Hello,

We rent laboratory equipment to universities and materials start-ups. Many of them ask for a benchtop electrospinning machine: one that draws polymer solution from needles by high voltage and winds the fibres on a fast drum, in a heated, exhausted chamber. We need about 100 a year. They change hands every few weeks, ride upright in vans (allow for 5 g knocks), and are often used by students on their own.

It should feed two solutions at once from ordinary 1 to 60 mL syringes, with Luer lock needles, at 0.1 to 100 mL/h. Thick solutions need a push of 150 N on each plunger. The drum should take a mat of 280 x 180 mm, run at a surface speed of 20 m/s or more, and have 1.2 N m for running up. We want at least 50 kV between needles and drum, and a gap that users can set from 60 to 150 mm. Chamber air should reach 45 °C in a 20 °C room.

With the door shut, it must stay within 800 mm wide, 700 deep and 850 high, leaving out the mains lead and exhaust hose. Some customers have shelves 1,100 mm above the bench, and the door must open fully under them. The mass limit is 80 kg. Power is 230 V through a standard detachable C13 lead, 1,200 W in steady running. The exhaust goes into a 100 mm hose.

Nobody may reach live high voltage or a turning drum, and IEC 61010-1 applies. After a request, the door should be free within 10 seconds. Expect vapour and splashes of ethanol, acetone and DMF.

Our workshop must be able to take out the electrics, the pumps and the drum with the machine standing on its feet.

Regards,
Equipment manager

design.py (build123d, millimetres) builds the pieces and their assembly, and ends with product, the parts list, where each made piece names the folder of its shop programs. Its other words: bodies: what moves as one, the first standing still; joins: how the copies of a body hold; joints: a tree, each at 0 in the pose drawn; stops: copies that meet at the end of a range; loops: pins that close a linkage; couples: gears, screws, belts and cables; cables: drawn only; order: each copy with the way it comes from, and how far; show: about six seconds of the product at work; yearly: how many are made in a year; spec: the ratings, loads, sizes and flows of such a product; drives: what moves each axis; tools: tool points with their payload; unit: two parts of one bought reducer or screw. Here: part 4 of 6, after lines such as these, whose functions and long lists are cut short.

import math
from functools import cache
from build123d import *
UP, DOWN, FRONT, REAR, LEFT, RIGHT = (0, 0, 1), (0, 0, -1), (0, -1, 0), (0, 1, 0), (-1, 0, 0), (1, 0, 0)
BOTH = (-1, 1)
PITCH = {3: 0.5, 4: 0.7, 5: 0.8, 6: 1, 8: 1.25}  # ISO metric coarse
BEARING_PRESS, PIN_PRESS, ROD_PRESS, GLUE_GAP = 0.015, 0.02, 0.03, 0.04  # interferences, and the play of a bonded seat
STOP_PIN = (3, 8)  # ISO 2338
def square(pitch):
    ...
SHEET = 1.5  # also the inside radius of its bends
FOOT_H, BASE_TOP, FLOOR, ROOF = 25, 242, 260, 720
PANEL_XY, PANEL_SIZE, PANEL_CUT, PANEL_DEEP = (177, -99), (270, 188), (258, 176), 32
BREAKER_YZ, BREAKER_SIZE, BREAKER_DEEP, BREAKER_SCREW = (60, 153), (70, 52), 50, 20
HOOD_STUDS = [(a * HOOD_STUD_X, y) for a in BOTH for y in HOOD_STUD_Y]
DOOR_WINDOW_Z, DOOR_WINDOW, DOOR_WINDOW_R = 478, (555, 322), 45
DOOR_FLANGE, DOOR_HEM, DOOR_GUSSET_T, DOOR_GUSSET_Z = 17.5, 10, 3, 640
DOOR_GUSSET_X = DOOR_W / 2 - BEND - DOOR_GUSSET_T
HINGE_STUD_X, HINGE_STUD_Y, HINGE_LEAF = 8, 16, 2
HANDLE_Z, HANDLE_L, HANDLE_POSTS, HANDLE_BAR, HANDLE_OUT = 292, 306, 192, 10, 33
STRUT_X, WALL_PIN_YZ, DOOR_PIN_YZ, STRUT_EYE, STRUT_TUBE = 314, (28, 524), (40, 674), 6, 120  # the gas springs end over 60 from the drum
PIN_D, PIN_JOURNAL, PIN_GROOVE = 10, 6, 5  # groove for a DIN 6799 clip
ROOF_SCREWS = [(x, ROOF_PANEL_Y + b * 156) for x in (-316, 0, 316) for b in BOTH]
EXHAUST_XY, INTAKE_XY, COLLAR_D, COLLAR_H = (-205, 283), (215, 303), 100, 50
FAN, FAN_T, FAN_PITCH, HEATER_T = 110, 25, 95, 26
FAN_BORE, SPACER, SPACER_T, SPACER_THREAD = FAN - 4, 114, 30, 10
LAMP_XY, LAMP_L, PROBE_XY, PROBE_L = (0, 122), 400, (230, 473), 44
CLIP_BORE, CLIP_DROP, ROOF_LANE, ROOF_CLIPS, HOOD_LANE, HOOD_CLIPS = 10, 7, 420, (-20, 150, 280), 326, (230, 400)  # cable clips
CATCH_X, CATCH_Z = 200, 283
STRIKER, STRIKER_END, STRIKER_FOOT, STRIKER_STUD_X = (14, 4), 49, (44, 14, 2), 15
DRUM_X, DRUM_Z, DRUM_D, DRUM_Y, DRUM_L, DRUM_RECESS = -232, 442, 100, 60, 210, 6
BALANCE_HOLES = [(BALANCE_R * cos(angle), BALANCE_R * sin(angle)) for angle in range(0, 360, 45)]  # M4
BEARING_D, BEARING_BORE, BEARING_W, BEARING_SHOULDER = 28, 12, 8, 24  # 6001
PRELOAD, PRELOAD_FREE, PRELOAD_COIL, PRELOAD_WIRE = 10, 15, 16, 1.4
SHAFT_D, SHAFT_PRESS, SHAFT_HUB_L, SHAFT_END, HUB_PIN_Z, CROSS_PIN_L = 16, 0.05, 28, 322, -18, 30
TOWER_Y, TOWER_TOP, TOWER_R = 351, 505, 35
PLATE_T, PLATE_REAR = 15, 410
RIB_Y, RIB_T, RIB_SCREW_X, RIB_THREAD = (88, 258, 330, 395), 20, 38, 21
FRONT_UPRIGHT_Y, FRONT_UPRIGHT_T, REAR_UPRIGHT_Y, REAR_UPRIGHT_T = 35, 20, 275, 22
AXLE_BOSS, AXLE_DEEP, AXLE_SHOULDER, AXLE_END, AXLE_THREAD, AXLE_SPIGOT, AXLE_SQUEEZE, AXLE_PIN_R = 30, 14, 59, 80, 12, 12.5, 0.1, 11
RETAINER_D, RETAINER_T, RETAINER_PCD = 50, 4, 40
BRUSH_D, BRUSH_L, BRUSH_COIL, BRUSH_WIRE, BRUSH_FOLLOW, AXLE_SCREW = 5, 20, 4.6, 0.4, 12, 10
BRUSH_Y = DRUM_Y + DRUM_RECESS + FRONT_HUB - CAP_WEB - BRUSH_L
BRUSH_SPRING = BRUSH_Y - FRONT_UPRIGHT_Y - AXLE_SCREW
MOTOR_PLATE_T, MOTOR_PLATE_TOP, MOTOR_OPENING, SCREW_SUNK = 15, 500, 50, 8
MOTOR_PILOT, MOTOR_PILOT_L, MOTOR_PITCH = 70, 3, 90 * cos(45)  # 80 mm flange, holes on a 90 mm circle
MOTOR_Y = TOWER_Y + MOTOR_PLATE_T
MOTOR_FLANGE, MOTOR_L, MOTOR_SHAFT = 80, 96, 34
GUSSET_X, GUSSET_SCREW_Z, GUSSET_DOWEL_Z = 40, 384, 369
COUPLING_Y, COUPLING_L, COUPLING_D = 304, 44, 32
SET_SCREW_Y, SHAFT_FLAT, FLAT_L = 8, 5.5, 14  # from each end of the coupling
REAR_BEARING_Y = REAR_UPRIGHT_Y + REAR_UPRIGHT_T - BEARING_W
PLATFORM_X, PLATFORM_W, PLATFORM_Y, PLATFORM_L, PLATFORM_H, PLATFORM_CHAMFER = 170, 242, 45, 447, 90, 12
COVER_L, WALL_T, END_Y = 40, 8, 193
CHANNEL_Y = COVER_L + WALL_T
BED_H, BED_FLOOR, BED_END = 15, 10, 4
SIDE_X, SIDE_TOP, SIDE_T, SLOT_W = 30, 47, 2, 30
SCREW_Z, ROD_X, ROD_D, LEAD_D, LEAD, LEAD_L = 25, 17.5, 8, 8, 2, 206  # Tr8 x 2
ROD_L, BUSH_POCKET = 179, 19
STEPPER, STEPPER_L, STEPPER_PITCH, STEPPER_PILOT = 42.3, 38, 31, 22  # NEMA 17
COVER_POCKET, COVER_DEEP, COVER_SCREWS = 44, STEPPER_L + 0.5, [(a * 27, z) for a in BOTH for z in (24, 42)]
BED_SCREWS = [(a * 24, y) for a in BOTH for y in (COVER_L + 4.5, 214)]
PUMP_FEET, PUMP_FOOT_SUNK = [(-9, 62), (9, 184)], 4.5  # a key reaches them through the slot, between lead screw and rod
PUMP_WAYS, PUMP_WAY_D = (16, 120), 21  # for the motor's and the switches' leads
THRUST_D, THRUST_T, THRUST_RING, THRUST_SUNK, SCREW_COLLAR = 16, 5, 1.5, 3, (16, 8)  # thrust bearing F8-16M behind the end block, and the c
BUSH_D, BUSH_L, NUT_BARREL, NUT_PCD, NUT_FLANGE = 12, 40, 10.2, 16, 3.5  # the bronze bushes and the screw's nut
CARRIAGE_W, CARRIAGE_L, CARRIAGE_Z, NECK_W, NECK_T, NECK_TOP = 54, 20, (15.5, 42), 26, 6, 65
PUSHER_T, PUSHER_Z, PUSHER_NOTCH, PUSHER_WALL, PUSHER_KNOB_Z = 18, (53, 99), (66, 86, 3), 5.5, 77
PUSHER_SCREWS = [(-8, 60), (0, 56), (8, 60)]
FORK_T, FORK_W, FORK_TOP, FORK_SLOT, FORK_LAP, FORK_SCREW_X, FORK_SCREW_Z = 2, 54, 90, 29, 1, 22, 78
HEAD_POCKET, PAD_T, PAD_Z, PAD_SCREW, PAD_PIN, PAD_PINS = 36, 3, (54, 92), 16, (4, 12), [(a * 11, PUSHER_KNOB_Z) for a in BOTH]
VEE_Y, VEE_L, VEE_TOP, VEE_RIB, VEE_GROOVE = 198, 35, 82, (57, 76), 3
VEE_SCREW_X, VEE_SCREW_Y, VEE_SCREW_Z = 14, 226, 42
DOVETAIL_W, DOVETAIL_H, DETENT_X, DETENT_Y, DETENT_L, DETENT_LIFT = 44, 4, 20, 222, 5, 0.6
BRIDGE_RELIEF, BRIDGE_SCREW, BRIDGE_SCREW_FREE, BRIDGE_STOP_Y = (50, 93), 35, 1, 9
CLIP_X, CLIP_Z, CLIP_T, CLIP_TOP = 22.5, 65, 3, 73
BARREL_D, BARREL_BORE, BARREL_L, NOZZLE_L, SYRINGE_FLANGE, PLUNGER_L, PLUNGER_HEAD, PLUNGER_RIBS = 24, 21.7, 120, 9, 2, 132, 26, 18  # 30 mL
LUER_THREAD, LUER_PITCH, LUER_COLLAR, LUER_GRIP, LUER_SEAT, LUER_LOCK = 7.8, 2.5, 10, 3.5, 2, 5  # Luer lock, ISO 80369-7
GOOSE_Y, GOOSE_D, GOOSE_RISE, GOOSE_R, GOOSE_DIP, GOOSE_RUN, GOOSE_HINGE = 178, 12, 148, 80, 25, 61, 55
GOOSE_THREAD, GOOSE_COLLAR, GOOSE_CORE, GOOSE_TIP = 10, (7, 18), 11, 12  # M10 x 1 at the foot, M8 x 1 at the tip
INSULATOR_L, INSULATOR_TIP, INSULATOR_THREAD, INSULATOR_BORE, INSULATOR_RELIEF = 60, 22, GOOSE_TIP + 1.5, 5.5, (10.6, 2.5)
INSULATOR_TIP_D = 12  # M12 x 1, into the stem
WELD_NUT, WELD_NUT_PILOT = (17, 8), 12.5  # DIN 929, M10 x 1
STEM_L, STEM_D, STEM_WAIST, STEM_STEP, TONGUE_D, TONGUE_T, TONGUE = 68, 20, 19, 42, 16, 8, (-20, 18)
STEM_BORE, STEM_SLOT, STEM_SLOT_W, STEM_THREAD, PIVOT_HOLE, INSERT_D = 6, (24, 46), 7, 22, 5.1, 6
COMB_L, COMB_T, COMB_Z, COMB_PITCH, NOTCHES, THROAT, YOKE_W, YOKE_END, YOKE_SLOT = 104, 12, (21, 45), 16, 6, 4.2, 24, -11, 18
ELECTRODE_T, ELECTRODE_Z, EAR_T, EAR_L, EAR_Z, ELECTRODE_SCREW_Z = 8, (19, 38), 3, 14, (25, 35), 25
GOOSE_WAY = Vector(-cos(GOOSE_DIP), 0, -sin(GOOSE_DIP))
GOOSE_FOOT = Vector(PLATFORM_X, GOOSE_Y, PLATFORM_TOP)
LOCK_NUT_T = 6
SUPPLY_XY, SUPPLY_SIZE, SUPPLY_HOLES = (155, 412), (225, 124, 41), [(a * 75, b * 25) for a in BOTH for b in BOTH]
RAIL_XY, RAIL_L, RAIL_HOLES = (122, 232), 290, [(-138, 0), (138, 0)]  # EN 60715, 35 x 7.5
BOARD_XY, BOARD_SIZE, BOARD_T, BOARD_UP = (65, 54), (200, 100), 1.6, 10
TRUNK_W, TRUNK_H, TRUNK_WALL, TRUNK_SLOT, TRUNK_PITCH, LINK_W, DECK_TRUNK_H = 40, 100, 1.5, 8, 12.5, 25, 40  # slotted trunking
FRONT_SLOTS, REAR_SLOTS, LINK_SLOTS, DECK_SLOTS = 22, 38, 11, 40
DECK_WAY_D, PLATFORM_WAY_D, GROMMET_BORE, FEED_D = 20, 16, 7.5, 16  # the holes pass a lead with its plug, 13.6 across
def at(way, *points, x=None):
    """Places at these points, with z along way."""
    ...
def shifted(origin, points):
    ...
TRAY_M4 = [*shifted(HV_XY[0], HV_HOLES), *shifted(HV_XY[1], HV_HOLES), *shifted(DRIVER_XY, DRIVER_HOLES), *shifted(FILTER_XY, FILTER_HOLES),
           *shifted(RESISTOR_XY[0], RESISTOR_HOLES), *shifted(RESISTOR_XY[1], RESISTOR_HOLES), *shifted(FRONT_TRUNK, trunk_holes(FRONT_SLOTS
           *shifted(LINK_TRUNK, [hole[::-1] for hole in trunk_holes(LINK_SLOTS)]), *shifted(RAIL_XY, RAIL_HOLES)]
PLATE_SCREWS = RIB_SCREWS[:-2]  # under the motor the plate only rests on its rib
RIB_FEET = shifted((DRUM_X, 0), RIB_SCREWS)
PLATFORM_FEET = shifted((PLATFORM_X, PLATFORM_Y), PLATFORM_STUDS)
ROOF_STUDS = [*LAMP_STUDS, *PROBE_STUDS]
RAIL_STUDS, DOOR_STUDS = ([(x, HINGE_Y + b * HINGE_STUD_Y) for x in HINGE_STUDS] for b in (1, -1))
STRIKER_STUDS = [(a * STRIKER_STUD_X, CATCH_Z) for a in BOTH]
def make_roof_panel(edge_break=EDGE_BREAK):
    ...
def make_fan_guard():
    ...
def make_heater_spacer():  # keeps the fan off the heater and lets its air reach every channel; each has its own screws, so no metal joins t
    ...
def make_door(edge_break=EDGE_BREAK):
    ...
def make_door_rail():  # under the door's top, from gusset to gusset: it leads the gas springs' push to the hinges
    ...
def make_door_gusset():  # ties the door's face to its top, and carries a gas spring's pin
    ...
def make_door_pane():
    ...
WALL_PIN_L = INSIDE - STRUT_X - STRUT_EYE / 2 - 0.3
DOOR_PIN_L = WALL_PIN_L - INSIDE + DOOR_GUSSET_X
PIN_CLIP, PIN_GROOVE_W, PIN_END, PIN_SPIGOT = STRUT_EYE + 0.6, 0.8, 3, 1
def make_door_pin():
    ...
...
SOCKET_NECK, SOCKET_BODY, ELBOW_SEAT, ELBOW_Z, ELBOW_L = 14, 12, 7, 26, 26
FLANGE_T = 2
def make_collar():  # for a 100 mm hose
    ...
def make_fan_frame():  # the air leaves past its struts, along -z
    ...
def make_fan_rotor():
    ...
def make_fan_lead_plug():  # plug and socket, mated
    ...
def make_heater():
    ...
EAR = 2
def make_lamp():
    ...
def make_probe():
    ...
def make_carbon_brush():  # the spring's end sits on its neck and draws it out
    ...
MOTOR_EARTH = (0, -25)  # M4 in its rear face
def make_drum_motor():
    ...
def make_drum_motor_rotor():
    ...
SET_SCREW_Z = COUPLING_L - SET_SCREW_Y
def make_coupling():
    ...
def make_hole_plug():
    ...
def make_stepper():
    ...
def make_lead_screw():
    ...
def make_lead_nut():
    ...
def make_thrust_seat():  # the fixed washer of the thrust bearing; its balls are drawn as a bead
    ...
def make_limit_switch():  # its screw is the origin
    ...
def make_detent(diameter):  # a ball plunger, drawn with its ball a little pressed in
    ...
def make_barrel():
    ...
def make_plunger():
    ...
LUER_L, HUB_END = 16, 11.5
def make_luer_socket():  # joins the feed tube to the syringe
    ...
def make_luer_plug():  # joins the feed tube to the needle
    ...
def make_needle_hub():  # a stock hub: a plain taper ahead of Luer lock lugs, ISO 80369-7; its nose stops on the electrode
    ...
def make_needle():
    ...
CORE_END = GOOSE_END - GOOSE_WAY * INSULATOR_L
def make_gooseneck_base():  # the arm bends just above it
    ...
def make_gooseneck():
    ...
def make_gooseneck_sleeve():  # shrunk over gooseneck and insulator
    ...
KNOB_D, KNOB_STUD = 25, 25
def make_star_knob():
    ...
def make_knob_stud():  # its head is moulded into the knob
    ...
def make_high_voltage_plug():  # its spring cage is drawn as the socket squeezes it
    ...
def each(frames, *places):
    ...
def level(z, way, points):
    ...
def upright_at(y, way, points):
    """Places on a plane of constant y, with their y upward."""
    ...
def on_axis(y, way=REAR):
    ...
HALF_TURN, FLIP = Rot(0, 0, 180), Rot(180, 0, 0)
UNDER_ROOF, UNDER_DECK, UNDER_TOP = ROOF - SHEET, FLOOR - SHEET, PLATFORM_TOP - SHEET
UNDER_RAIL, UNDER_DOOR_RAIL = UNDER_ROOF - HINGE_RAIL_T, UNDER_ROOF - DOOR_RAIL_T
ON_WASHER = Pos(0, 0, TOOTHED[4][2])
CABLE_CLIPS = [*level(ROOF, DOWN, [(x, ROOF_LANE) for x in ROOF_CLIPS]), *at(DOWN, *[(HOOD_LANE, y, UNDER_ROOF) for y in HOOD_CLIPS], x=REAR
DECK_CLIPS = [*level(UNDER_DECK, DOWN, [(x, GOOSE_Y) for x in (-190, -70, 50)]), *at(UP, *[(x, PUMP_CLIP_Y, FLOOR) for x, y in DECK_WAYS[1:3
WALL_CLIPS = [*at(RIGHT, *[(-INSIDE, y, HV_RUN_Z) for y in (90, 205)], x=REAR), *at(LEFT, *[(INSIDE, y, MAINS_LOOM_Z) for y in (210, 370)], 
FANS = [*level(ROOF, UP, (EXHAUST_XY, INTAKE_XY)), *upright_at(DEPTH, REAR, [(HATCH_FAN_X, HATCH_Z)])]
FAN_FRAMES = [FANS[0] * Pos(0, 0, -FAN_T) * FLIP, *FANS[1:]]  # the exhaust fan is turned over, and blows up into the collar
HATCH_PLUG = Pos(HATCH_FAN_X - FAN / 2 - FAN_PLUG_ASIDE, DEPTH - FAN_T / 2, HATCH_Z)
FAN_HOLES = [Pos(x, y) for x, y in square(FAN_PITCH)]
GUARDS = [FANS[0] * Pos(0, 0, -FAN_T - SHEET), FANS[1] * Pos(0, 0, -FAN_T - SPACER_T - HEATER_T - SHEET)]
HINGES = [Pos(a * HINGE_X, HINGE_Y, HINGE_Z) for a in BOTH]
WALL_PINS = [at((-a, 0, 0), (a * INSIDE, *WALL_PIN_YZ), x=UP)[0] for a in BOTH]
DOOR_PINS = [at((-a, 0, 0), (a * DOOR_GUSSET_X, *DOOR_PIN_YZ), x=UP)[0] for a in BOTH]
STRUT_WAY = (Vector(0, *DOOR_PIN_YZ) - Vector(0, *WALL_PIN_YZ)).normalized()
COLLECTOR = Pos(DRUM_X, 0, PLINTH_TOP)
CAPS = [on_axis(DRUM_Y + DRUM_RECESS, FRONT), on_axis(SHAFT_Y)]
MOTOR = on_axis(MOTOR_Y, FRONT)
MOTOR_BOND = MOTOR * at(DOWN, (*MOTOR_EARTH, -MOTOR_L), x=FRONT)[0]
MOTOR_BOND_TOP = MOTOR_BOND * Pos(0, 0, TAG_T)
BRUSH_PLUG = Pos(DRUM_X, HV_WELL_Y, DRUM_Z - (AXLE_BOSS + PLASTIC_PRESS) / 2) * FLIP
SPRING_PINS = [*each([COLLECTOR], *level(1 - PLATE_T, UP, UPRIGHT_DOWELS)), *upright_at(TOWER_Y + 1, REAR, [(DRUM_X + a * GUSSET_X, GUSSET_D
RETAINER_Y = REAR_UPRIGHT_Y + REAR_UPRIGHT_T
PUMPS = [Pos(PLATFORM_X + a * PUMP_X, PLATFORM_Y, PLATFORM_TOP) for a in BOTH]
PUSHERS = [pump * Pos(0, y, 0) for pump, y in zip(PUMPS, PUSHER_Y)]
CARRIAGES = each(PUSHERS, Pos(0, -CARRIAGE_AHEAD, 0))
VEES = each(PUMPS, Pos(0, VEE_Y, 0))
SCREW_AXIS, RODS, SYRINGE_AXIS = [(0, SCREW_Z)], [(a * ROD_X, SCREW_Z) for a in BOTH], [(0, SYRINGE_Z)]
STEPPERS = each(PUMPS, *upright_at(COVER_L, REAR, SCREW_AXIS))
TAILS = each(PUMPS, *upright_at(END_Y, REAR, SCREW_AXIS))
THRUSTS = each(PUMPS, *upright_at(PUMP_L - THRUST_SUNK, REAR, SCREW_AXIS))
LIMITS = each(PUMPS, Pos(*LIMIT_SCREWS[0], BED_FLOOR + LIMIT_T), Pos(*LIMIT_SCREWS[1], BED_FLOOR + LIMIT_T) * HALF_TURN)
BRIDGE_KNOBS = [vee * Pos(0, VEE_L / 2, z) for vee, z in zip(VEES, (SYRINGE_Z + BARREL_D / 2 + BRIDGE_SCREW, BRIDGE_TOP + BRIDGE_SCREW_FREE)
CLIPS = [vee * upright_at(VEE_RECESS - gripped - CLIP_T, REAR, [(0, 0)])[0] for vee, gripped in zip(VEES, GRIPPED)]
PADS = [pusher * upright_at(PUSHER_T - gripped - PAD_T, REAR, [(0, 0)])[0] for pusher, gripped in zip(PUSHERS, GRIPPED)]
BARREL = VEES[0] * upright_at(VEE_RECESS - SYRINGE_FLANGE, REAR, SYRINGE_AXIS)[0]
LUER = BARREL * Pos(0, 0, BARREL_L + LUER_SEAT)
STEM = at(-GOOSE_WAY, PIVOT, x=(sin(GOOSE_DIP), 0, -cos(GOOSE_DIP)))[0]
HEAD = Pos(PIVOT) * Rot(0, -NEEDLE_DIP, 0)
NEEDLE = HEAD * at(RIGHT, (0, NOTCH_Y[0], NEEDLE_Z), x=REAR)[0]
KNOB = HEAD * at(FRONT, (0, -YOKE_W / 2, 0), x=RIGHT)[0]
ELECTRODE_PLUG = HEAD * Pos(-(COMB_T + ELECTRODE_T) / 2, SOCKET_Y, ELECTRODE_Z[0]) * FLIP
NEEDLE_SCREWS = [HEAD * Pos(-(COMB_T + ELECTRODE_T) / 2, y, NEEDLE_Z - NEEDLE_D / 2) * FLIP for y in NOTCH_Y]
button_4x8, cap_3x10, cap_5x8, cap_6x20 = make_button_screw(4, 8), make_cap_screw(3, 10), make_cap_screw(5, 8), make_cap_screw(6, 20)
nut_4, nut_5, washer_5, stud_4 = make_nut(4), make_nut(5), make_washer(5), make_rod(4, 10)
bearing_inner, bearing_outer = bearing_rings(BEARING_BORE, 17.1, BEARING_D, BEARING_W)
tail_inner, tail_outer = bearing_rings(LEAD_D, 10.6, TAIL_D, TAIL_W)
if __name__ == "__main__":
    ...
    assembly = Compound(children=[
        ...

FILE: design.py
        *[place * make_flange_nut(5) for place in level(BASE_TOP + SHEET, UP, HOOD_STUDS)],  # Hood nut
        *[place * stud_4 for place in level(ROOF, DOWN, ROOF_STUDS)],  # Roof stud
        *[place * nut_4 for place in level(UNDER_ROOF - EAR, DOWN, ROOF_STUDS)],  # Roof stud nut
        level(UNDER_ROOF, DOWN, [LAMP_XY])[0] * make_lamp(),  # Lamp-1
        level(UNDER_ROOF, DOWN, [PROBE_XY])[0] * make_probe(),  # Climate probe-1
        *[place * make_cable_clip(CLIP_BORE, CLIP_DROP) for place in (*CABLE_CLIPS, *DECK_CLIPS, *WALL_CLIPS)],  # Cable clip
        Pos(0, 0, ROOF) * make_roof_panel(),  # Roof panel-1
        *[place * make_clinch_nut(4) for place in level(UNDER_ROOF, DOWN, ROOF_SCREWS)],  # Roof nut
        *[place * button_4x8 for place in level(ROOF + SHEET, UP, ROOF_SCREWS)],  # Roof screw
        Pos(*EXHAUST_XY, ROOF + SHEET) * make_collar(),  # Exhaust collar-1
        *[place * make_fan_frame() for place in FAN_FRAMES],  # Fan frame
        *[place * make_fan_rotor() for place in FAN_FRAMES],  # Fan rotor
        HATCH_PLUG * make_fan_lead_plug(),  # Fan lead plug-1
        FANS[1] * Pos(0, 0, -FAN_T) * make_heater_spacer(),  # Heater spacer-1
        FANS[1] * Pos(0, 0, -FAN_T - SPACER_T) * make_heater(),  # Heater-1
        *[place * make_fan_guard() for place in GUARDS],  # Fan guard
        *[fan * hole * Pos(0, 0, SHEET + flange) * make_button_screw(4, 35) for fan, flange in zip(FANS, (FLANGE_T, 0, 0)) for hole in FAN_HOLES],  # Fan screw
        *[place * FLIP * nut_4 for place in each((GUARDS[0], FANS[2] * Pos(0, 0, -FAN_T)), *FAN_HOLES)],  # Fan nut
        *[GUARDS[1] * hole * FLIP * make_button_screw(4, 35) for hole in FAN_HOLES],  # Guard screw

        Location() * make_door(),  # Door-1
        at(REAR, (0, SHEET, DOOR_WINDOW_Z), x=RIGHT)[0] * make_door_pane(),  # Door pane-1
        Location() * make_door_rail(),  # Door rail-1
        Pos(0, 0, CATCH_Z) * make_door_striker(),  # Door striker-1
        *[place * make_door_pin() for place in DOOR_PINS],  # Door pin
        *[Pos(a * (DOOR_GUSSET_X + DOOR_GUSSET_T / 2), 0, 0) * make_door_gusset() for a in BOTH],  # Door gusset
        at(FRONT, (0, 0, HANDLE_Z), x=RIGHT)[0] * make_handle(),  # Handle-1
        *[place * button_4x8 for place in upright_at(SHEET, REAR, [(a * HANDLE_POSTS / 2, HANDLE_Z) for a in BOTH])],  # Handle screw
        *[place * stud_4 for place in (*level(UNDER_ROOF, DOWN, DOOR_STUDS), *upright_at(0, REAR, STRIKER_STUDS))],  # Door stud
        *[place * nut_4 for place in (*level(UNDER_DOOR_RAIL - HINGE_LEAF, DOWN, DOOR_STUDS), *upright_at(SHEET + STRIKER_FOOT[2], REAR, STRIKER_STUDS))],  # Door stud nut
        *[place * make_fixed_leaf() for place in HINGES],  # Hinge fixed leaf
        *[place * make_door_leaf() for place in HINGES],  # Hinge door leaf
        *[at(-STRUT_WAY, (a * STRUT_X, *DOOR_PIN_YZ), x=RIGHT)[0] * make_strut_tube() for a in BOTH],  # Gas spring tube
        *[at(STRUT_WAY, (a * STRUT_X, *WALL_PIN_YZ), x=RIGHT)[0] * make_strut_rod() for a in BOTH],  # Gas spring rod
        *[place * make_clip(PIN_GROOVE, 11, 0.7, 4.1) for place in each(WALL_PINS, Pos(0, 0, WALL_PIN_L + PIN_CLIP + 0.05))],  # Wall pin clip
        *[place * make_clip(PIN_GROOVE, 11, 0.7, 4.1) for place in each(DOOR_PINS, Pos(0, 0, DOOR_PIN_L + PIN_CLIP + 0.05))],  # Door pin clip

        Pos(DRUM_X, 0, 0) * make_plinth_skirt(),  # Plinth skirt-1
        Pos(DRUM_X, 0, 0) * make_plinth_back(),  # Plinth back-1
        *[Pos(DRUM_X, y, FLOOR) * make_plinth_rib() for y in RIB_Y],  # Plinth rib
        *[place * make_washer(6) for place in level(UNDER_DECK - SHEET, DOWN, RIB_FEET)],  # Plinth washer
        *[place * cap_6x20 for place in level(UNDER_DECK - SHEET - WASHER[6][2], DOWN, RIB_FEET)],  # Plinth screw
        COLLECTOR * make_collector_plate(),  # Collector plate-1
        *[COLLECTOR * place * make_cap_screw(6, 25) for place in level(-SCREW_SUNK, UP, PLATE_SCREWS)],  # Plate screw
        COLLECTOR * Pos(0, FRONT_UPRIGHT_Y, 0) * make_front_upright(),  # Front upright-1
        COLLECTOR * Pos(0, REAR_UPRIGHT_Y, 0) * make_rear_upright(),  # Rear upright-1
        COLLECTOR * Pos(0, TOWER_Y, 0) * make_motor_plate(),  # Motor plate-1
        *[COLLECTOR * Pos(a * GUSSET_X, MOTOR_Y, 0) * make_gusset() for a in BOTH],  # Gusset
        *[COLLECTOR * place * cap_6x20 for place in level(SCREW_SUNK - PLATE_T, DOWN, UPRIGHT_SCREWS)],  # Upright screw
        *[place * make_spring_pin(20) for place in SPRING_PINS],  # Spring pin
        *[COLLECTOR * place * make_cap_screw(5, 20) for place in level(SCREW_SUNK - PLATE_T, DOWN, GUSSET_SCREWS)],  # Gusset foot screw
        *[place * make_cap_screw(5, 20) for place in upright_at(TOWER_Y + SCREW_SUNK, FRONT, shifted((DRUM_X, 0), PLUGGED[4:]))],  # Gusset screw
        *[place * make_cap_screw(5, 16) for place in upright_at(TOWER_Y + SCREW_SUNK, FRONT, shifted((DRUM_X, 0), PLUGGED[:4]))],  # Motor screw
        *[place * make_hole_plug() for place in upright_at(TOWER_Y, FRONT, shifted((DRUM_X, 0), PLUGGED))],  # Hole plug
        MOTOR * make_drum_motor(),  # Drum motor-1
        MOTOR * make_drum_motor_rotor(),  # Drum motor rotor-1
        MOTOR_BOND * make_ring_terminal(4),  # Motor earth tag-1
        MOTOR_BOND_TOP * ON_WASHER * button_4x8,  # Motor earth screw-1
        on_axis(COUPLING_Y) * make_coupling(),  # Coupling-1
        Pos(DRUM_X, COUPLING_Y + SET_SCREW_Z, DRUM_Z + SHAFT_FLAT + 10) * make_set_screw(10),  # Coupling screw-1
        on_axis(DRUM_Y) * make_drum_tube(),  # Drum tube-1
        CAPS[0] * make_front_cap(),  # Front cap-1
        CAPS[1] * make_rear_cap(),  # Rear cap-1
        *[cap * Pos(*BALANCE_HOLES[6], -1) * make_set_screw(6) for cap in CAPS],  # Balance screw
        CAPS[1] * make_drum_shaft(),  # Drum shaft-1
        *[CAPS[1] * at(RIGHT, (-CROSS_PIN_L / 2, 0, z))[0] * make_spring_pin(CROSS_PIN_L) for z in CROSS_PIN_Z],  # Cross pin
        on_axis(AXLE_Y) * make_stub_axle(),  # Stub axle-1
        on_axis(AXLE_Y + AXLE_PIN_DEEP, FRONT) * Pos(0, AXLE_PIN_R) * make_rod(*STOP_PIN),  # Axle pin-1
        on_axis(FRONT_UPRIGHT_Y, FRONT) * make_button_screw(8, AXLE_SCREW),  # Axle screw-1
        *[on_axis(y) * bearing_inner for y in (AXLE_SHOULDER + PRELOAD, REAR_BEARING_Y)],  # Drum bearing inner ring
        *[on_axis(y) * bearing_outer for y in (AXLE_SHOULDER + PRELOAD, REAR_BEARING_Y)],  # Drum bearing outer ring
        on_axis(AXLE_SHOULDER) * make_preload_spring(),  # Preload spring-1
        on_axis(SHAFT_Y + CIRCLIP_Z) * make_clip(CIRCLIP_D, 15.5, 1, 3.3),  # Circlip-1
        on_axis(RETAINER_Y) * make_bearing_retainer(),  # Bearing retainer-1
        *[on_axis(RETAINER_Y + RETAINER_T) * Pos(x, y) * cap_3x10 for x, y in RETAINER_SCREWS],  # Retainer screw

        on_axis(BRUSH_Y - BRUSH_SPRING) * make_brush_spring(),  # Brush spring-1
        on_axis(BRUSH_Y) * make_carbon_brush(),  # Carbon brush-1

        Pos(PLATFORM_X, PLATFORM_Y, FLOOR) * make_platform(),  # Platform-1
        *[Pos(PLATFORM_X, PLATFORM_Y + y, FLOOR) * make_platform_end() for y in (0, PLATFORM_L - SHEET)],  # Platform end
        *[place * make_flange_nut(4) for place in level(FLOOR + SHEET, UP, PLATFORM_FEET)],  # Platform nut
        *[place * make_clinch_nut(4) for place in each(PUMPS, *level(-SHEET, DOWN, PUMP_FEET))],  # Pump foot nut
        Pos(PLATFORM_X, GOOSE_Y, UNDER_TOP) * FLIP * make_weld_nut(),  # Weld nut-1
        *[place * make_grommet(PLATFORM_WAY_D, GROMMET_BORE, SHEET) for place in each(PUMPS, *[Pos(0, y, 0) for y in PUMP_WAYS])],  # Platform grommet
        *[place * make_cap_screw(4, 10) for place in each(PUMPS, *level(BED_FLOOR - PUMP_FOOT_SUNK, UP, PUMP_FEET))],  # Pump foot screw
        *[place * make_pump_bed() for place in PUMPS],  # Pump bed
        *[place * make_motor_cover() for place in PUMPS],  # Motor cover
        *[place * make_motor_wall() for place in each(PUMPS, Pos(0, COVER_L, 0))],  # Motor wall
        *[place * make_end_block() for place in each(PUMPS, Pos(0, END_Y, 0))],  # End block
        *[place * make_pump_side() for place in each(each(PUMPS, Pos(0, (CHANNEL_Y + END_Y) / 2, 0)), Location(), HALF_TURN)],  # Pump side
        *[place * make_countersunk_screw(4, 12) for place in each(PUMPS, *level(0, DOWN, BED_SCREWS))],  # Bed screw
        *[place * make_clinch_nut(3) for place in each(PUMPS, *level(BED_FLOOR + SIDE_T, UP, SIDE_SCREWS[::-1]))],  # Side nut
        *[place * make_countersunk_screw(3, 14) for place in each(PUMPS, *level(0, DOWN, SIDE_SCREWS))],  # Side screw
        *[place * make_limit_switch() for place in LIMITS],  # Limit switch
        *[place * make_countersunk_screw(3, 10) for place in LIMITS],  # Limit screw
        *[place * make_stepper() for place in STEPPERS],  # Stepper
        *[place * make_lead_screw() for place in STEPPERS],  # Lead screw
        *[place * make_cap_screw(3, 8) for place in each(PUMPS, *upright_at(CHANNEL_Y - 4, REAR, STEPPER_SCREWS))],  # Stepper screw
        *[place * cap_3x10 for place in each(PUMPS, *upright_at(CHANNEL_Y - 4, REAR, COVER_SCREWS))],  # Cover screw
        *[place * make_rod(ROD_D, ROD_L) for place in each(PUMPS, *upright_at(COVER_L, REAR, RODS))],  # Guide rod
        *[place * tail_inner for place in TAILS],  # Tail bearing inner ring
        *[place * tail_outer for place in TAILS],  # Tail bearing outer ring
        *[place * make_thrust_seat() for place in THRUSTS],  # Thrust bearing seat
        *[place * ring(LEAD_D + 0.04, THRUST_D, THRUST_RING) for place in each(THRUSTS, Pos(0, 0, THRUST_T - THRUST_RING))],  # Thrust bearing ring
        *[place * ring(LEAD_D - PIN_PRESS, *SCREW_COLLAR) for place in each(THRUSTS, Pos(0, 0, THRUST_T))],  # Screw collar
        *[place * make_carriage() for place in CARRIAGES],  # Carriage
        *[place * ring(ROD_D + 0.04, BUSH_D, BUSH_L) for place in each(CARRIAGES, *upright_at(0, REAR, RODS))],  # Guide bush
        *[place * make_lead_nut() for place in each(CARRIAGES, *upright_at(0, REAR, SCREW_AXIS))],  # Lead nut
        *[place * make_button_screw(3, 25) for place in each(CARRIAGES, *upright_at(CARRIAGE_L, REAR, NUT_SCREWS))],  # Lead nut screw
        *[place * make_pusher() for place in PUSHERS],  # Pusher
        *[place * make_cap_screw(3, 8) for place in each(PUSHERS, *upright_at(3, FRONT, PUSHER_SCREWS))],  # Pusher screw
        *[place * make_thumb_screw(3, PAD_SCREW) for place in each(PADS, Pos(0, PUSHER_KNOB_Z, -PAD_SCREW) * FLIP)],  # Pusher thumb screw
        *[place * make_pressure_plate() for place in PADS],  # Pressure plate
        *[place * make_rod(*PAD_PIN) for place in each(PADS, *level(PAD_T, DOWN, PAD_PINS))],  # Plate pin
        *[place * make_plunger_fork() for place in each(PUSHERS, *upright_at(PUSHER_T, REAR, [(0, 0)]))],  # Plunger fork
        *[place * make_button_screw(3, 8) for place in each(PUSHERS, *upright_at(PUSHER_T + FORK_T, REAR, [(a * FORK_SCREW_X, FORK_SCREW_Z) for a in BOTH]))],  # Fork screw
        *[place * make_vee_block() for place in VEES],  # Vee block
        *[place * make_cap_screw(4, 16) for place in each(PUMPS, *level(VEE_SCREW_Z, DOWN, [(a * VEE_SCREW_X, VEE_SCREW_Y) for a in BOTH]))],  # Vee screw
        *[place * make_detent(3) for place in each(PUMPS, Pos(DETENT_X, DETENT_Y, VEE_TOP - DOVETAIL_H))],  # Detent
        *[place * make_rod(*STOP_PIN) for place in each(VEES, Pos(-DETENT_X, BRIDGE_STOP_Y, VEE_TOP - DOVETAIL_H - DETENT_L))],  # Stop pin
        *[place * make_bridge() for place in VEES],  # Bridge
        *[place * make_bridge_screw() for place in BRIDGE_KNOBS],  # Bridge screw
        *[place * make_bridge_knob() for place in BRIDGE_KNOBS],  # Bridge knob
        *[place * make_flange_clip() for place in CLIPS],  # Flange clip
        *[place * make_thumb_screw(3, VEE_L) for place in each(VEES, *upright_at(VEE_L, REAR, [(a * CLIP_X, CLIP_Z) for a in BOTH]))],  # Clip thumb screw
        BARREL * make_barrel(),  # Syringe barrel-1
        PUSHERS[0] * upright_at(PUSHER_T - SYRINGE_FLANGE, REAR, SYRINGE_AXIS)[0] * make_plunger(),  # Syringe plunger-1
        LUER * make_luer_socket(),  # Luer socket-1

        Pos(GOOSE_FOOT) * make_gooseneck_base(),  # Gooseneck base-1
        Pos(GOOSE_FOOT) * make_gooseneck(),  # Gooseneck-1
        STEM * Pos(0, 0, STEM_L + LOCK_NUT_T) * make_insulator(),  # Insulator-1
        Pos(GOOSE_FOOT) * make_gooseneck_sleeve(),  # Gooseneck sleeve-1
        Pos(GOOSE_FOOT) * make_nut(10),  # Gooseneck nut-1
        STEM * Pos(0, 0, STEM_L) * make_nut(INSULATOR_TIP_D),  # Stem nut-1
        STEM * make_stem(),  # Stem-1
        HEAD * make_comb(),  # Comb-1
        HEAD * at(REAR, (0, YOKE_W / 2, 0))[0] * make_insert(),  # Comb insert-1
        KNOB * make_star_knob(),  # Star knob-1
        KNOB * make_knob_stud(),  # Star knob stud-1
        HEAD * make_electrode(),  # Electrode-1
        *[place * make_clamp_screw() for place in NEEDLE_SCREWS],  # Needle screw
        *[place * make_clamp_tip() for place in NEEDLE_SCREWS],  # Needle screw tip
        HEAD * at(RIGHT, (COMB_T / 2, 0, ELECTRODE_SCREW_Z))[0] * make_button_screw(4, COMB_T + ELECTRODE_T),  # Electrode screw-1
        *[place * make_high_voltage_plug() for place in (ELECTRODE_PLUG, BRUSH_PLUG)],  # High voltage plug
        NEEDLE * make_needle_hub(),  # Needle hub-1
        NEEDLE * make_needle(),  # Needle-1
        NEEDLE * Pos(0, 0, HUB_END) * make_luer_plug(),  # Luer plug-1
    ])

# ---------------------------------------------------------------- product

def xyz(point):
    return [round(value, 3) for value in Vector(point)]


def spot(frame, *point):
    return (frame * Pos(*point)).position


def heading(frame, way=UP):
    return spot(frame, *way) - frame.position


def many(name, last, first=1):
    return [f"{name}-{k}" for k in range(first, last + 1)]


def share(k, **counts):
    """The copies that belong to pump k."""
    return [copy for name, n in counts.items() for copy in many(name.replace("_", " "), k * n, k * n - n + 1)]


def made(names, material, finish):
    return {name: {"folder": name.lower().replace(" ", "_"), "material": material, "finish": finish} for name in names}


def standard(size, *names, finish="stainless steel"):
    return {name: {"bought": size, "finish": finish} for name in names}


def unit(bought, parts):
    """A bought unit. Each part: material, finish, grams, and its threads."""
    return {name: {"bought": bought, "material": material, "finish": finish, "grams": grams, **({"threads": threads} if threads else {})} for name, (material, finish, grams, *threads) in parts.items()}


def thread(male, size, z0, z1, xy=(0, 0), pitch=None):
    return {"male": male, "d": size, "pitch": pitch or PITCH[size], "from": [*xy, z0], "to": [*xy, z1]}


def tappings(size, z0, z1, points):
    return [thread(False, size, z0, z1, xy) for xy in points]


def thumb_screw(name, size, length, grams):
    return unit(f"knurled thumb screw M{size} x {length}, with collar, DIN 464", {name: ("stainless steel 303", "stainless steel", grams, thread(True, size, 0, -length))})


def grommet(name, hole):  # it goes round a finished lead, and is sealed to it
    return unit(f"split sealing grommet {hole} x {GROMMET_BORE} for a {SHEET} mm panel, EPDM", {name: ("rubber", "black rubber", 2)})


STEEL, ALLOY, SHEET_ALLOY, ACETAL = "steel DC01", "aluminium 6061-T6", "aluminium 5052-H32", "acetal (POM)"
ORANGE, LIGHT, WHITE, BLACK, ANODISED = "#e85412 paint", "#dfe0dc paint", "#ecece6 plastic", "black plastic", "#1b1b1c anodised"
BUTTON_THREAD, BUTTON_NUT = thread(True, 22, -0.5, -13, pitch=1.5), thread(False, 22, 0, 6, pitch=1.5)

PIECES = {
    **made(("Base shell", "Left base side", "Right base side", "Left ledge", "Right ledge", "Breaker bracket", "Tray runner", "Hatch"), STEEL, ORANGE),
    **made(("Hood shell", "Hinge rail", "Sill", "Catch rail", "Left hood side", "Right hood side", "Jamb", "Cable duct", "Roof panel", "Fan guard", "Door", "Door rail", "Door gusset", "Deck", "Deck end", "Deck beam", "Platform", "Platform end"), STEEL, LIGHT),
    **made(("Wall pin", "Door pin"), "mild steel S235", LIGHT),
    **made(("Tray", "Panel clamp"), STEEL, "zinc steel"),
    **unit("laminated safety glass 5 mm, 2.1 + 0.76 PVB + 2.1, cut to 579 x 346 with round corners", {"Door pane": ("glass", "clear", 2235)}),
    **unit("laminated safety glass 5 mm, 2.1 + 0.76 PVB + 2.1, cut to 437 x 330 with round corners", {"Side pane": ("glass", "clear", 1595)}),
    **made(("Strip lens",), "acrylic", "#d9cdc9 plastic"),
    **made(("Control board",), "FR4", "green plastic"),
    **made(("Plinth skirt", "Plinth back", "Plinth rib"), "PP", WHITE),
    **made(("Collector plate", "Front upright", "Rear upright", "Motor plate", "Gusset", "Bearing retainer", "Drum shaft", "Insulator", "Stem", "Comb"), ACETAL, WHITE),
    **made(("Heater spacer",), "phenolic laminate", "brown plastic"),
    **made(("Drum tube", "Front cap", "Rear cap"), ALLOY, "aluminium"),
    **made(("Stub axle",), "stainless steel 303", "stainless steel"),
    **made(("Brush spring", "Preload spring"), "stainless steel 304", "stainless steel"),
    **made(("Pump bed", "Motor cover", "Motor wall", "End block", "Carriage", "Bridge", "Electrode"), ALLOY, ANODISED),
    **made(("Pump side", "Plunger fork", "Pressure plate", "Flange clip"), SHEET_ALLOY, ANODISED),
    **made(("Pusher", "Vee block"), ACETAL, "#1b1b1c plastic"),

    # Screws in the drum's drive, the pumps and the fans go in with a thread locker, which is not listed
    **standard("ISO7380 M3x6", "Board screw"),
    **standard("ISO7380 M3x8", "Fork screw"),
    **standard("ISO7380 M3x25", "Lead nut screw"),
    **standard("ISO7380 M4x6", "Supply screw", "Rail screw"),
    **standard("ISO7380 M4x8", "Panel screw", "Breaker screw", "Hatch screw", "Unit screw", "Magnet screw", "Roof screw", "Handle screw", "Motor earth screw"),
    **standard("ISO7380 M4x35", "Fan screw", "Guard screw", "Lock screw"),
    **standard("ISO7380 M8x10", "Axle screw"),
    **standard("ISO4762 M3x8", "Pusher screw", "Stepper screw"),
    **standard("ISO4762 M3x10", "Retainer screw", "Cover screw"),
    **standard("ISO4762 M4x10", "Pump foot screw"),
    **standard("ISO4762 M4x16", "Vee screw"),
    **standard("ISO4762 M5x8", "Deck screw", "Tray screw"),
    **standard("ISO4762 M5x16", "Motor screw"),
    **standard("ISO4762 M5x20", "Gusset screw", "Gusset foot screw"),
    **standard("ISO4762 M6x20", "Plinth screw", "Upright screw"),
    **standard("ISO4762 M6x25", "Plate screw"),
    **standard("ISO10642 M3x10", "Inlet screw", "Limit screw"),
    **standard("ISO10642 M3x14", "Side screw"),
    **standard("ISO10642 M4x12", "Bed screw"),
    **standard("ISO4026 M4x6", "Balance screw"),
    **standard("ISO4026 M4x10", "Coupling screw"),
    **standard("ISO2338 3x8", "Axle pin", "Stop pin"),
    **standard("ISO2338 4x12", "Plate pin"),
    **standard("ISO4032 M3", "Inlet nut"),
    **standard("ISO4032 M4", "Roof stud nut", "Rail stud nut", "Door stud nut", "Bonding nut", "Fan nut"),
    **standard("ISO4032 M5", "Earth nut"),
    **standard("ISO4032 M8", "Foot nut"),
    **standard("ISO4035 M10x1", "Gooseneck nut"),
    **standard("ISO4035 M12x1", "Socket nut", "Stem nut"),
    **standard("ISO7089 M5", "Deck washer"),
    **standard("ISO7089 M6", "Plinth washer"),
    **standard("DIN6799 5", "Wall pin clip", "Door pin clip"),
    **standard("CLINCH M3", "Standoff nut", "Side nut", finish="zinc steel"),
    **standard("CLINCH M4", "Hatch nut", "Roof nut", "Unit nut", "Pump foot nut", finish="zinc steel"),
    **standard("CLINCH M5", "Runner nut", finish="zinc steel"),
    **standard("STUD M4x10", "Roof stud", "Rail stud", "Door stud", "Deck stud", "Bonding stud", finish=LIGHT),
    **standard("STUD M5x15", "Hood stud", finish="zinc steel"),
    **standard("STUD M5x20", "Floor stud", finish="zinc steel"),
    **standard("BEARING 6001", "Drum bearing inner ring", "Drum bearing outer ring", finish="ground steel"),
    **standard("BEARING 688", "Tail bearing inner ring", "Tail bearing outer ring", finish="ground steel"),
    **thumb_screw("Pusher thumb screw", 3, PAD_SCREW, 4),
    **thumb_screw("Clip thumb screw", 3, VEE_L, 5),
    **unit("knurled thumb screw M4 x 35, bright knob on a black stud", {
        "Bridge screw": ("steel", "blackened steel", 4, thread(True, 4, 0, -BRIDGE_SCREW)), "Bridge knob": ("stainless steel 303", "stainless steel", 7)}),
    **unit("serrated flange nut M5, class 8, zinc plated, DIN 6923", {"Hood nut": ("steel, class 8", "zinc steel", 2.1, thread(False, 5, 0, 5))}),
    **unit("serrated flange nut M4, class 8, zinc plated, DIN 6923", dict.fromkeys(("Platform nut", "Trunking nut"), ("steel, class 8", "zinc steel", 1.4, thread(False, 4, 0, 4.5)))),
    **unit("hexagon weld nut M10x1, DIN 929", {"Weld nut": ("mild steel S235", LIGHT, 11, thread(False, 10, -1, WELD_NUT[1], pitch=1))}),
    **unit("serrated lock washer M4, DIN 6798 A", {"Bonding washer": ("spring steel", "zinc steel", 0.1)}),
    **unit("serrated lock washer M5, DIN 6798 A", dict.fromkeys(("Earth washer", "Tray washer"), ("spring steel", "zinc steel", 0.2))),
    **unit("low head shoulder screw M5 with hexagon socket 3, shoulder 7 x 2.5", {"Tray guide screw": ("stainless steel 303", "stainless steel", 3.7, thread(True, 5, 0, -7))}),
    **unit("set screw with nylon tip M4 x 10, socket 2", {"Needle screw": ("steel, 45H", "black steel", 0.61, thread(True, CLAMP_D, CLAMP_OUT, CLAMP_L)), "Needle screw tip": ("pa66", "white nylon", 0.007)}),
    **unit("insulating button head screw M4 x 20, black nylon", {"Electrode screw": ("pa6", BLACK, 0.4, thread(True, 4, 0, -COMB_T - ELECTRODE_T))}),
    **grommet("Deck grommet", DECK_WAY_D),
    **grommet("Platform grommet", PLATFORM_WAY_D),
    **unit("bead of butyl sealant, 3 x 3", {"Deck seal": ("rubber", "grey rubber", 26)}),

    **unit("rubber machine foot 40 x 25 with M8 stud, 72 kg", {"Foot": ("rubber", "black rubber", 29), "Foot stud": ("zinc steel", "zinc steel", 25, thread(True, 8, 0, 23))}),
    **unit("ring crimp lug for an M5 stud, 2.5 mm2", {"Earth tag": ("copper", "tin", 1)}),
    **unit("ring crimp lug for an M4 stud, 2.5 mm2", dict.fromkeys(("Bonding tag", "Motor earth tag"), ("copper", "tin", 1))),
    **unit("self-adhesive cable clip 16 x 16, for 10 mm", {"Cable clip": ("pa6", WHITE, 0.7)}),
    **unit("self-adhesive cable clip 26 x 26, for 20 mm", {"Loom clip": ("pa6", WHITE, 1.7)}),
    **{name: piece for place, slots, width, height, grams, lid in (("Front", FRONT_SLOTS, TRUNK_W, TRUNK_H, 76, 17), ("Rear", REAR_SLOTS, TRUNK_W, TRUNK_H, 131, 30),
                                                                  ("Link", LINK_SLOTS, LINK_W, TRUNK_H, 32, 6), ("Deck", DECK_SLOTS, TRUNK_W, DECK_TRUNK_H, 93, 32))
       for name, piece in unit(f"slotted wiring trunking {width} x {height} with snap-on lid, {slots * TRUNK_PITCH:g} long", {
           f"{place} trunking": ("PVC", "grey plastic", grams), f"{place} trunking lid": ("PVC", "grey plastic", lid)}).items()},
    **unit("slotted spring pin 4 x 20, ISO 8752", {"Spring pin": ("stainless spring steel 301", "stainless steel", 1.2)}),
    **unit("slotted spring pin 4 x 30, ISO 8752", {"Cross pin": ("stainless spring steel 301", "stainless steel", 1.8)}),
    **unit("flanged, knurled press-in insert M5 x 7", {"Comb insert": ("brass", "brass", 0.8, thread(False, 5, 1, -7))}),
    **unit("LED strip in a channel, 450 long, 24 V 5 W", {"Light strip": ("aluminium", "aluminium", 60)}),
    **unit("touch panel 10.1 inch, 24 V 8 W, RS-485", {"Touch panel": ("ABS", "#17181a plastic", 950, *tappings(4, -PANEL_DEEP, 9 - PANEL_DEEP, PANEL_SCREWS)), "Touch screen": ("glass", "#a9c6e8 plastic", 150)}),
    **unit("emergency stop button 22 mm, low 40 mm head, metal collar, turn to release, 3 NC", {
        "Stop button body": ("zinc", "chrome", 30, BUTTON_THREAD), "Stop button head": ("pa6", "#c8101c plastic", 14), "Stop button nut": ("pa6", "grey plastic", 4, BUTTON_NUT), "Stop button contacts": ("pa6", "grey plastic", 28)}),
    **unit("key switch 22 mm with metal collar, off and on, 1 NO", {
        "Key switch body": ("zinc", "chrome", 35, BUTTON_THREAD), "Key switch barrel": ("zinc", BLACK, 25), "Key switch nut": ("pa6", "grey plastic", 4, BUTTON_NUT), "Key switch contacts": ("pa6", "grey plastic", 20)}),
    **unit("key for the key switch", {"Key": ("brass", "nickel plated", 6)}),
    **unit("split key ring 16 x 1.2", {"Key ring": ("spring steel", "nickel plated", 0.5)}),
    **unit("earth leakage circuit breaker, 2 poles, 230 V 10 A 30 mA", {
        "Breaker": ("PC", "#74706f plastic", 148, *tappings(4, -BREAKER_DEEP, 9 - BREAKER_DEEP, [(a * BREAKER_SCREW, 0) for a in BOTH])), "Breaker cover": ("PC", "clear", 12),
        "Breaker lever": ("pa6", BLACK, 2), "Breaker test button": ("pa6", "#f59a1e plastic", 0.4)}),
    **unit("IEC appliance inlet with switch and fuse, C14, 230 V 10 A, screwed", {"Mains inlet": ("pa6", BLACK, 32), "Mains rocker": ("PC", "#c8101c plastic", 2)}),
    **unit("moulded C13 connector of the mains cord, 10 A", {"Cord connector": ("PVC", BLACK, 30)}),
    **unit("moulded earthed mains plug, 230 V 16 A", {"Mains plug": ("PVC", BLACK, 45)}),
    **unit("high voltage module, 24 V in, 0 to +30 kV, 15 W, 1 nF, with enable, monitors, 300 Mohm bleeder, current limit and plug-in lead", {"Positive supply": ("aluminium", "aluminium", 1900)}),
    **unit("high voltage module, 24 V in, 0 to -30 kV, 15 W, 1 nF, with enable, monitors, 300 Mohm bleeder, current limit and plug-in lead", {"Negative supply": ("aluminium", "aluminium", 1900)}),
    **unit("brushless motor driver 24 V, 15 A, 30 A peak, two quadrants, brake output, isolated RS-485", {"Drum driver": ("aluminium", "black paint", 300)}),
    **unit("mains filter 230 V 10 A", {"Mains filter": ("zinc steel", "zinc steel", 110), "Filter terminals": ("pa6", BLACK, 16), "Filter contact": ("brass", "brass", 2.5)}),
    **unit("solid state relay 230 V 10 A, 3 to 32 V control", {"Heater relay": ("pa6", BLACK, 100)}),
    **unit("switching power supply in a vented case, with barrier strip, 24 V 600 W, 25 A", {"Power supply": ("aluminium", "aluminium", 950, *tappings(4, 0, 5, SUPPLY_HOLES)), "Supply barrier strip": ("pa6", BLACK, 25)}),
    **unit(f"DIN rail 35 x 7.5, {RAIL_L} long", {"DIN rail": ("zinc steel", "zinc steel", 105)}),
    **unit("switching power supply 24 V 150 W, 6.5 A, for DIN rail", {"Control supply": ("aluminium", "aluminium", 600)}),
    **unit("safety relay 24 V 2 W, two channels, monitored reset, 3 NO, for DIN rail", {"Safety relay": ("pa6", "yellow plastic", 190)}),
    **unit("safety timer relay 24 V 2 W, 2 NC at once, 2 NO after 6 s, for DIN rail", {"Release timer": ("pa6", "yellow plastic", 180)}),
    **unit("contactor, 3 poles 20 A and a mirror contact, coil 24 V 3 W, for DIN rail", {"Contactor": ("pa6", "grey plastic", 230)}),
    **unit("contactor, 2 NO and 2 NC poles 25 A and a mirror contact, coil 24 V 3 W, for DIN rail", {"Brake contactor": ("pa6", "grey plastic", 250)}),
    **unit("wirewound resistor 0.68 ohm 50 W in an aluminium case", {"Brake resistor": ("aluminium", "aluminium", 35)}),
    **unit("terminal block, 12 ways 24 A, with fuse holders, for DIN rail", {"Terminal block": ("pa6", "grey plastic", 110)}),
    **unit("brass board standoff M3 x 10 with a 6 mm stud", {"Standoff": ("brass", "brass", 2.2, thread(True, 3, 0, -6), thread(False, 3, BOARD_UP, BOARD_UP - 6))}),
    **unit("insulating feed-through bush M16 x 1.5 with nut, for 40 kV", {
        "Feed-through": ("PTFE", WHITE, 20, thread(True, FEED_D, 0, -40, pitch=1.5)), "Feed-through nut": ("pa6", WHITE, 2, thread(False, FEED_D, 0, 6, pitch=1.5))}),
    **unit("pot magnet 16 x 20, M4, 40 N", {"Door magnet": ("steel", "nickel plated", 30, thread(False, 4, 0, 8))}),
    **unit("solenoid guard lock 24 V 6 W, 1000 N, locked by its spring, door and bolt monitored on two channels, auxiliary release", {
        "Door lock": ("PA6-GF30", BLACK, 190), "Door lock bolt": ("stainless steel 420", "stainless steel", 9)}),
    **unit("coded tongue for the guard lock", {"Door striker": ("stainless steel 304", "stainless steel", 28)}),
    **{name: piece for use, kind in (("Deck", "A-coded, 5 poles, 4 A"), ("Lock", "A-coded, 8 poles, 2 A"), ("Heater", "S-coded, 2 poles and earth, 12 A")) for name, piece in {
        **unit(f"panel socket M12x1 with EPDM seals, {kind}", {f"{use} socket": ("brass", "nickel plated", 20, thread(True, 12, 0, SOCKET_NECK, pitch=1))}),
        **unit(f"angled metal plug M12x1 with EPDM seals, {kind}", {f"{use} plug": ("brass", "nickel plated", 25, thread(False, 12, ELBOW_SEAT, SOCKET_NECK, pitch=1))})}.items()},
    **unit("self-adhesive foam gasket strip 7 x 6", {"Gasket": ("foam", "grey rubber", 2)}),
    **unit("LED light bar, 400 long, 24 V 6 W", {"Lamp": ("aluminium", WHITE, 110)}),
    **unit("temperature and humidity sensor 5 to 24 V, RS-485, in a stainless case with a PTFE filter, with a screened FEP lead", {"Climate probe": ("stainless steel 304", "stainless steel", 40)}),
    **unit("steel duct flange for a 100 mm hose, zinc plated", {"Exhaust collar": ("steel", "zinc steel", 305)}),
    **unit("axial fan with brushless motor, 110 x 110 x 25, 24 V 4 W, 110 m3/h, with tacho and control input", {"Fan frame": ("PBT-GF30", BLACK, 110), "Fan rotor": ("PBT-GF30", BLACK, 45)}),
    **unit("latching in-line plug and socket, 2 poles, 3 A, JST SM", {"Fan lead plug": ("pa66", BLACK, 1)}),
    **unit("PTC air heater 230 V 800 W with thermostat and thermal fuse", {"Heater": ("aluminium", "aluminium", 280)}),
    **unit("bar handle 10 x 10 x 306, posts 192 apart, M4", {"Handle": ("aluminium", "#1b1b1c paint", 90, *tappings(4, 0, 12, [(a * HANDLE_POSTS / 2, 0) for a in BOTH]))}),
    **unit("cranked barrel hinge 30 x 8, stainless", {"Hinge fixed leaf": ("stainless steel 304", "stainless steel", 20), "Hinge door leaf": ("stainless steel 304", "stainless steel", 13)}),
    **unit("gas spring with eyes 6/15, stroke 100, length 246, 150 N, damped to 0.1 m/s", {"Gas spring tube": ("mild steel S235", "black paint", 72), "Gas spring rod": ("steel C35", "blackened steel", 36)}),

    **unit("brushless motor, 80 flange, 24 V 200 W, 4500 rpm, with Hall sensors", {
        "Drum motor": ("aluminium", "black paint", 1500, *tappings(5, 0, -12, square(MOTOR_PITCH)), thread(False, 4, -MOTOR_L, 9 - MOTOR_L, MOTOR_EARTH)), "Drum motor rotor": ("steel", "bright steel", 600)}),
    **unit("insulating jaw coupling 32 x 44 with a closed spider, bores 12, 3 N m", {"Coupling": ("PA6-GF30", "#10182e plastic", 42,
        {"male": False, "d": 4, "pitch": PITCH[4], "from": [0, COUPLING_D / 2, SET_SCREW_Z], "to": [0, BEARING_BORE / 2, SET_SCREW_Z]})}),
    **unit("cover plug for a 10 mm counterbore", {"Hole plug": ("LDPE", "white plastic", 0.3)}),
    **unit("circlip for a 12 mm shaft, DIN 471", {"Circlip": ("spring steel", "blackened steel", 0.5)}),
    **unit("carbon brush 5 x 20, round", {"Carbon brush": ("graphite", "dark grey plastic", 0.8)}),
    **unit("NEMA 17 stepper motor, 38 long, 1.5 A 0.42 N m with lead screw Tr8 x 2 x 206 and nut", {
        "Stepper": ("steel", "black paint", 210, *tappings(3, 0, -5, square(STEPPER_PITCH))), "Lead screw": ("stainless steel 303", "stainless steel", 139),
        "Lead nut": ("brass", "brass", 11, *tappings(3, 0, -NUT_FLANGE, [(x, z - SCREW_Z) for x, z in NUT_SCREWS]))}),
    **unit("thrust ball bearing F8-16M, 8 x 16 x 5", {"Thrust bearing seat": ("bearing steel", "ground steel", 3.5), "Thrust bearing ring": ("bearing steel", "ground steel", 1.8)}),
    **unit("set collar 8 x 16 x 8 with set screw, DIN 705", {"Screw collar": ("steel", "zinc steel", 9.5)}),
    **unit("hardened and ground shaft 8 h6 x 179", {"Guide rod": ("bearing steel", "ground steel", 70)}),
    **unit("self-lubricating bronze bush 8 x 12 x 40, with graphite plugs", {"Guide bush": ("bronze", "bronze", 19)}),
    **unit("flat inductive proximity switch 8 x 5 x 24, 5 to 24 V", {"Limit switch": ("PBT-GF30", BLACK, 3)}),
    **unit("press-in ball plunger 3 x 5, 3 N", {"Detent": ("stainless steel 303", "stainless steel", 0.2)}),
    **unit("Luer lock syringe 30 mL", {
        "Syringe barrel": ("PP", "clear", 10, thread(False, LUER_THREAD, BARREL_L + LUER_SEAT + LUER_LOCK, BARREL_L + LUER_SEAT, pitch=LUER_PITCH)), "Syringe plunger": ("PP", "white plastic", 9)}),
    **unit("female Luer lock to 2 mm tube fitting", {"Luer socket": ("PP", "clear", 0.4, thread(True, LUER_THREAD, LUER_LOCK, 0, pitch=LUER_PITCH))}),
    **unit("male Luer lock to 2 mm tube fitting", {"Luer plug": ("PP", "clear", 0.3, thread(False, LUER_THREAD, -LUER_GRIP, 0, pitch=LUER_PITCH))}),
    **unit("blunt dispensing needle 21 G x 37, Luer lock", {
        "Needle hub": ("PP", "#5c8fd0 plastic", 0.4, thread(True, LUER_THREAD, HUB_END - LUER_GRIP, HUB_END, pitch=LUER_PITCH)), "Needle": ("stainless steel 304", "stainless steel", 0.1)}),
    **unit("gooseneck 11 mm x 310, M10x1 and M8x1 ends, holds 1.5 N m", {"Gooseneck base": ("steel", WHITE, 45, thread(True, 10, GOOSE_COLLAR[0], -GOOSE_THREAD, pitch=1)),
        "Gooseneck": ("steel", WHITE, 125, {"male": True, "d": 8, "pitch": 1, "from": xyz(CORE_END), "to": xyz(CORE_END + GOOSE_WAY * GOOSE_TIP)})}),
    **unit("adhesive-lined heat-shrink sleeve 16 to 8, white, 315 long", {"Gooseneck sleeve": ("TPE", WHITE, 6)}),
    **unit("star knob 25, M5x25 stud, DIN 6336", {"Star knob": ("pa6, glass-filled", BLACK, 4.5), "Star knob stud": ("zinc steel", "zinc steel", 5, thread(True, 5, 0, -KNOB_STUD))}),
    **unit("4 mm high voltage plug", {"High voltage plug": ("brass", BLACK, 4)}),
}
PIECES["Circlip"]["flexible"] = True
PIECES["Insulator"]["threads"] = [thread(True, INSULATOR_TIP_D, 0, -INSULATOR_TIP, pitch=1), thread(False, 8, INSULATOR_L, INSULATOR_L - INSULATOR_THREAD, pitch=1)]
PIECES["Stem"]["threads"] = [thread(False, INSULATOR_TIP_D, STEM_L, STEM_L - STEM_THREAD, pitch=1)]

PUMP_NUMBERS = (1, 2)
SIDES = {1: "left", 2: "right"}
FAN_NAMES = ("exhaust fan", "heater fan", "base fan")

BODIES = {
    "frame": ["Base shell-1"],
    "drum": ["Drum tube-1", "Front cap-1", "Rear cap-1", "Drum shaft-1", "Drum bearing outer ring-1", "Drum bearing inner ring-2", "Circlip-1", "Coupling-1", "Coupling screw-1", "Drum motor rotor-1",
             *many("Cross pin", 2), *many("Balance screw", 2)],
    **{f"pusher {k}": share(k, Carriage=1, Guide_bush=2, Lead_nut=1, Lead_nut_screw=4, Pusher=1, Pusher_screw=3, Pusher_thumb_screw=1, Pressure_plate=1, Plate_pin=2, Plunger_fork=1, Fork_screw=2) for k in PUMP_NUMBERS},
    **{f"screw {k}": share(k, Lead_screw=1, Tail_bearing_inner_ring=1, Thrust_bearing_ring=1, Screw_collar=1) for k in PUMP_NUMBERS},
    "stem": ["Gooseneck-1", "Insulator-1", "Gooseneck sleeve-1", "Stem nut-1", "Stem-1"],
    "needle head": ["Comb-1", "Comb insert-1", "Star knob-1", "Star knob stud-1", "Electrode-1", "Electrode screw-1", "High voltage plug-1", "Needle hub-1", "Needle-1", "Luer plug-1",
                    *many("Needle screw", NOTCHES), *many("Needle screw tip", NOTCHES)],
    "door": ["Door-1", "Door pane-1", "Door rail-1", "Door striker-1", "Handle-1", *many("Door pin", 2), *many("Door gusset", 2), *many("Door pin clip", 2), "Bonding stud-5", "Bonding tag-5", "Bonding nut-5",
             "Bonding washer-5", "Bonding washer-12", *many("Handle screw", 2), *many("Door stud", 6), *many("Door stud nut", 6), *many("Hinge door leaf", 2)],
    "bolt": ["Door lock bolt-1"],
    **{f"{side} spring rod": [f"Gas spring rod-{k}"] for k, side in SIDES.items()},
    **{f"{side} spring tube": [f"Gas spring tube-{k}"] for k, side in SIDES.items()},
    **{name: [f"Fan rotor-{k}"] for k, name in enumerate(FAN_NAMES, 1)},
    "stop button": ["Stop button head-1"],
}
BODIES["pusher 1"].append("Syringe plunger-1")


def joined(how, host, *copies):
    return [[copy, host, how] for copy in copies]


JOINS = [
    *joined("weld", "Base shell-1", "Left base side-1", "Right base side-1", "Left ledge-1", "Right ledge-1"),
    *joined("weld", "Left base side-1", "Left ledge-1"),
    *joined("weld", "Right base side-1", "Right ledge-1", "Breaker bracket-1"),
    *joined("press", "Base shell-1", "Floor stud-1", *many("Hatch nut", 6)),
    *joined("weld", "Base shell-1", *many("Tray runner", 2)),
    *[join for k in SIDES for join in joined("press", f"Tray runner-{k}", *share(k, Runner_nut=2))],
    *joined("press", "Tray-1", *many("Unit nut", len(TRAY_M4)), *many("Standoff nut", 6)),
    *[[f"Bonding stud-{k}", f"{panel}-1", "press"] for k, panel in enumerate(("Hatch", "Deck", "Hood shell", "Hinge rail", "Door rail", "Roof panel", "Deck"), 1)],
    *joined("glue", "Light strip-1", "Base shell-1", "Strip lens-1"),
    *joined("glue", "Touch panel-1", "Touch screen-1"),
    *joined("press", "Key switch barrel-1", "Key-1"),  # the lock's pins keep the key
    *joined("linked", "Key ring-1", *many("Key", 2)),
    *joined("glue", "Left base side-1", *many("Cable clip", 12, 11)),
    *joined("glue", "Right base side-1", *many("Cable clip", 14, 13), *many("Loom clip", 6, 4)),
    *joined("glue", "Deck-1", *many("Cable clip", 10, 6), *many("Loom clip", 3)),
    *joined("press", "Deck-1", *many("Deck stud", 7)),
    *joined("weld", "Deck-1", *many("Deck end", 2), *many("Deck beam", 4)),
    *joined("glue", "Deck-1", "Deck seal-1"),
    *joined("snap", "Deck-1", *many("Deck grommet", 4)),
    *joined("snap", "Platform-1", *many("Platform grommet", 4)),
    *joined("press", "Mains inlet-1", "Cord connector-1"),  # plugged in, and held by its contacts
    *joined("snap", "DIN rail-1", "Control supply-1", "Brake contactor-1", "Safety relay-1", "Release timer-1", "Contactor-1", "Terminal block-1"),
    *joined("weld", "Hood shell-1", "Hinge rail-1", "Sill-1", "Left hood side-1", "Right hood side-1"),
    *joined("weld", "Catch rail-1", "Sill-1", *many("Jamb", 2)),
    *joined("press", "Left ledge-1", *many("Hood stud", 3)),
    *joined("press", "Right ledge-1", *many("Hood stud", 6, 4)),
    *joined("weld", "Left hood side-1", "Hinge rail-1", "Jamb-1", "Wall pin-1"),
    *joined("weld", "Right hood side-1", "Hinge rail-1", "Jamb-2", "Wall pin-2", "Cable duct-1"),
    *[join for k in SIDES for join in (
        *joined("weld", f"Jamb-{k}", f"Wall pin-{k}"), *joined("glue", f"Jamb-{k}", f"Gasket-{k}"), *joined("weld", f"Door gusset-{k}", "Door-1", f"Door pin-{k}"))],
    # The panes are bonded with elastic tape. Foil tape with butyl covers it and the glass's edges, so that no solvent reaches the interlayer. One end of each foil is folded over onto bare steel, which earths it
    ["Side pane-1", "Left hood side-1", "glue"], ["Side pane-2", "Right hood side-1", "glue"], ["Door pane-1", "Door-1", "glue"],
    *joined("press", "Hood shell-1", *many("Roof stud", 4), *many("Roof nut", 6)),
    *joined("press", "Hinge rail-1", *many("Rail stud", 4)),
    *joined("glue", "Roof panel-1", *many("Cable clip", 3)),
    *joined("glue", "Hood shell-1", *many("Cable clip", 5, 4)),
    *joined("weld", "Door rail-1", "Door-1", *many("Door gusset", 2)),
    *joined("press", "Door rail-1", *many("Door stud", 4)),
    *joined("press", "Door-1", *many("Door stud", 6, 5)),
    *joined("weld", "Plinth skirt-1", "Plinth back-1", *many("Plinth rib", 4)),  # with hot air and a filler rod
    *joined("press", "Collector plate-1", *many("Spring pin", 6)),
    *joined("press", "Motor plate-1", *many("Spring pin", 8, 7), *many("Hole plug", 6)),
    *joined("press", "Drum tube-1", "Front cap-1", "Rear cap-1"),
    *joined("press", "Drum shaft-1", "Rear cap-1", "Drum bearing inner ring-2", *many("Cross pin", 2)),
    *joined("press", "Rear upright-1", "Drum bearing outer ring-2"),
    *joined("press", "Stub axle-1", "Front upright-1", "Axle pin-1"),
    *joined("press", "Front cap-1", "Drum bearing outer ring-1"),
    *joined("snap", "Drum shaft-1", "Circlip-1"),
    *joined("weld", "Platform-1", *many("Platform end", 2), "Weld nut-1"),
    *joined("press", "Platform-1", *many("Pump foot nut", 4)),
    *[[f"Side nut-{k}", f"Pump side-{(k + 1) // 2}", "press"] for k in range(1, 9)],
    *[join for k in PUMP_NUMBERS for join in (
        *joined("press", f"Motor wall-{k}", *share(k, Guide_rod=2)),
        *joined("glue", f"Carriage-{k}", *share(k, Guide_bush=2)),
        *joined("press", f"End block-{k}", f"Tail bearing outer ring-{k}", f"Thrust bearing seat-{k}"),
        *joined("press", f"Lead screw-{k}", f"Screw collar-{k}"),  # its set screw bites into the thread
        *joined("press", f"Vee block-{k}", f"Detent-{k}", f"Stop pin-{k}"),
        *joined("press", f"Pressure plate-{k}", *share(k, Plate_pin=2)),
        *joined("press", f"Bridge screw-{k}", f"Bridge knob-{k}"),
        *joined("snap", f"Detent-{k}", f"Bridge-{k}"))],
    *joined("press", "Comb-1", "Comb insert-1"),
    *joined("glue", "Gooseneck sleeve-1", "Gooseneck-1"),
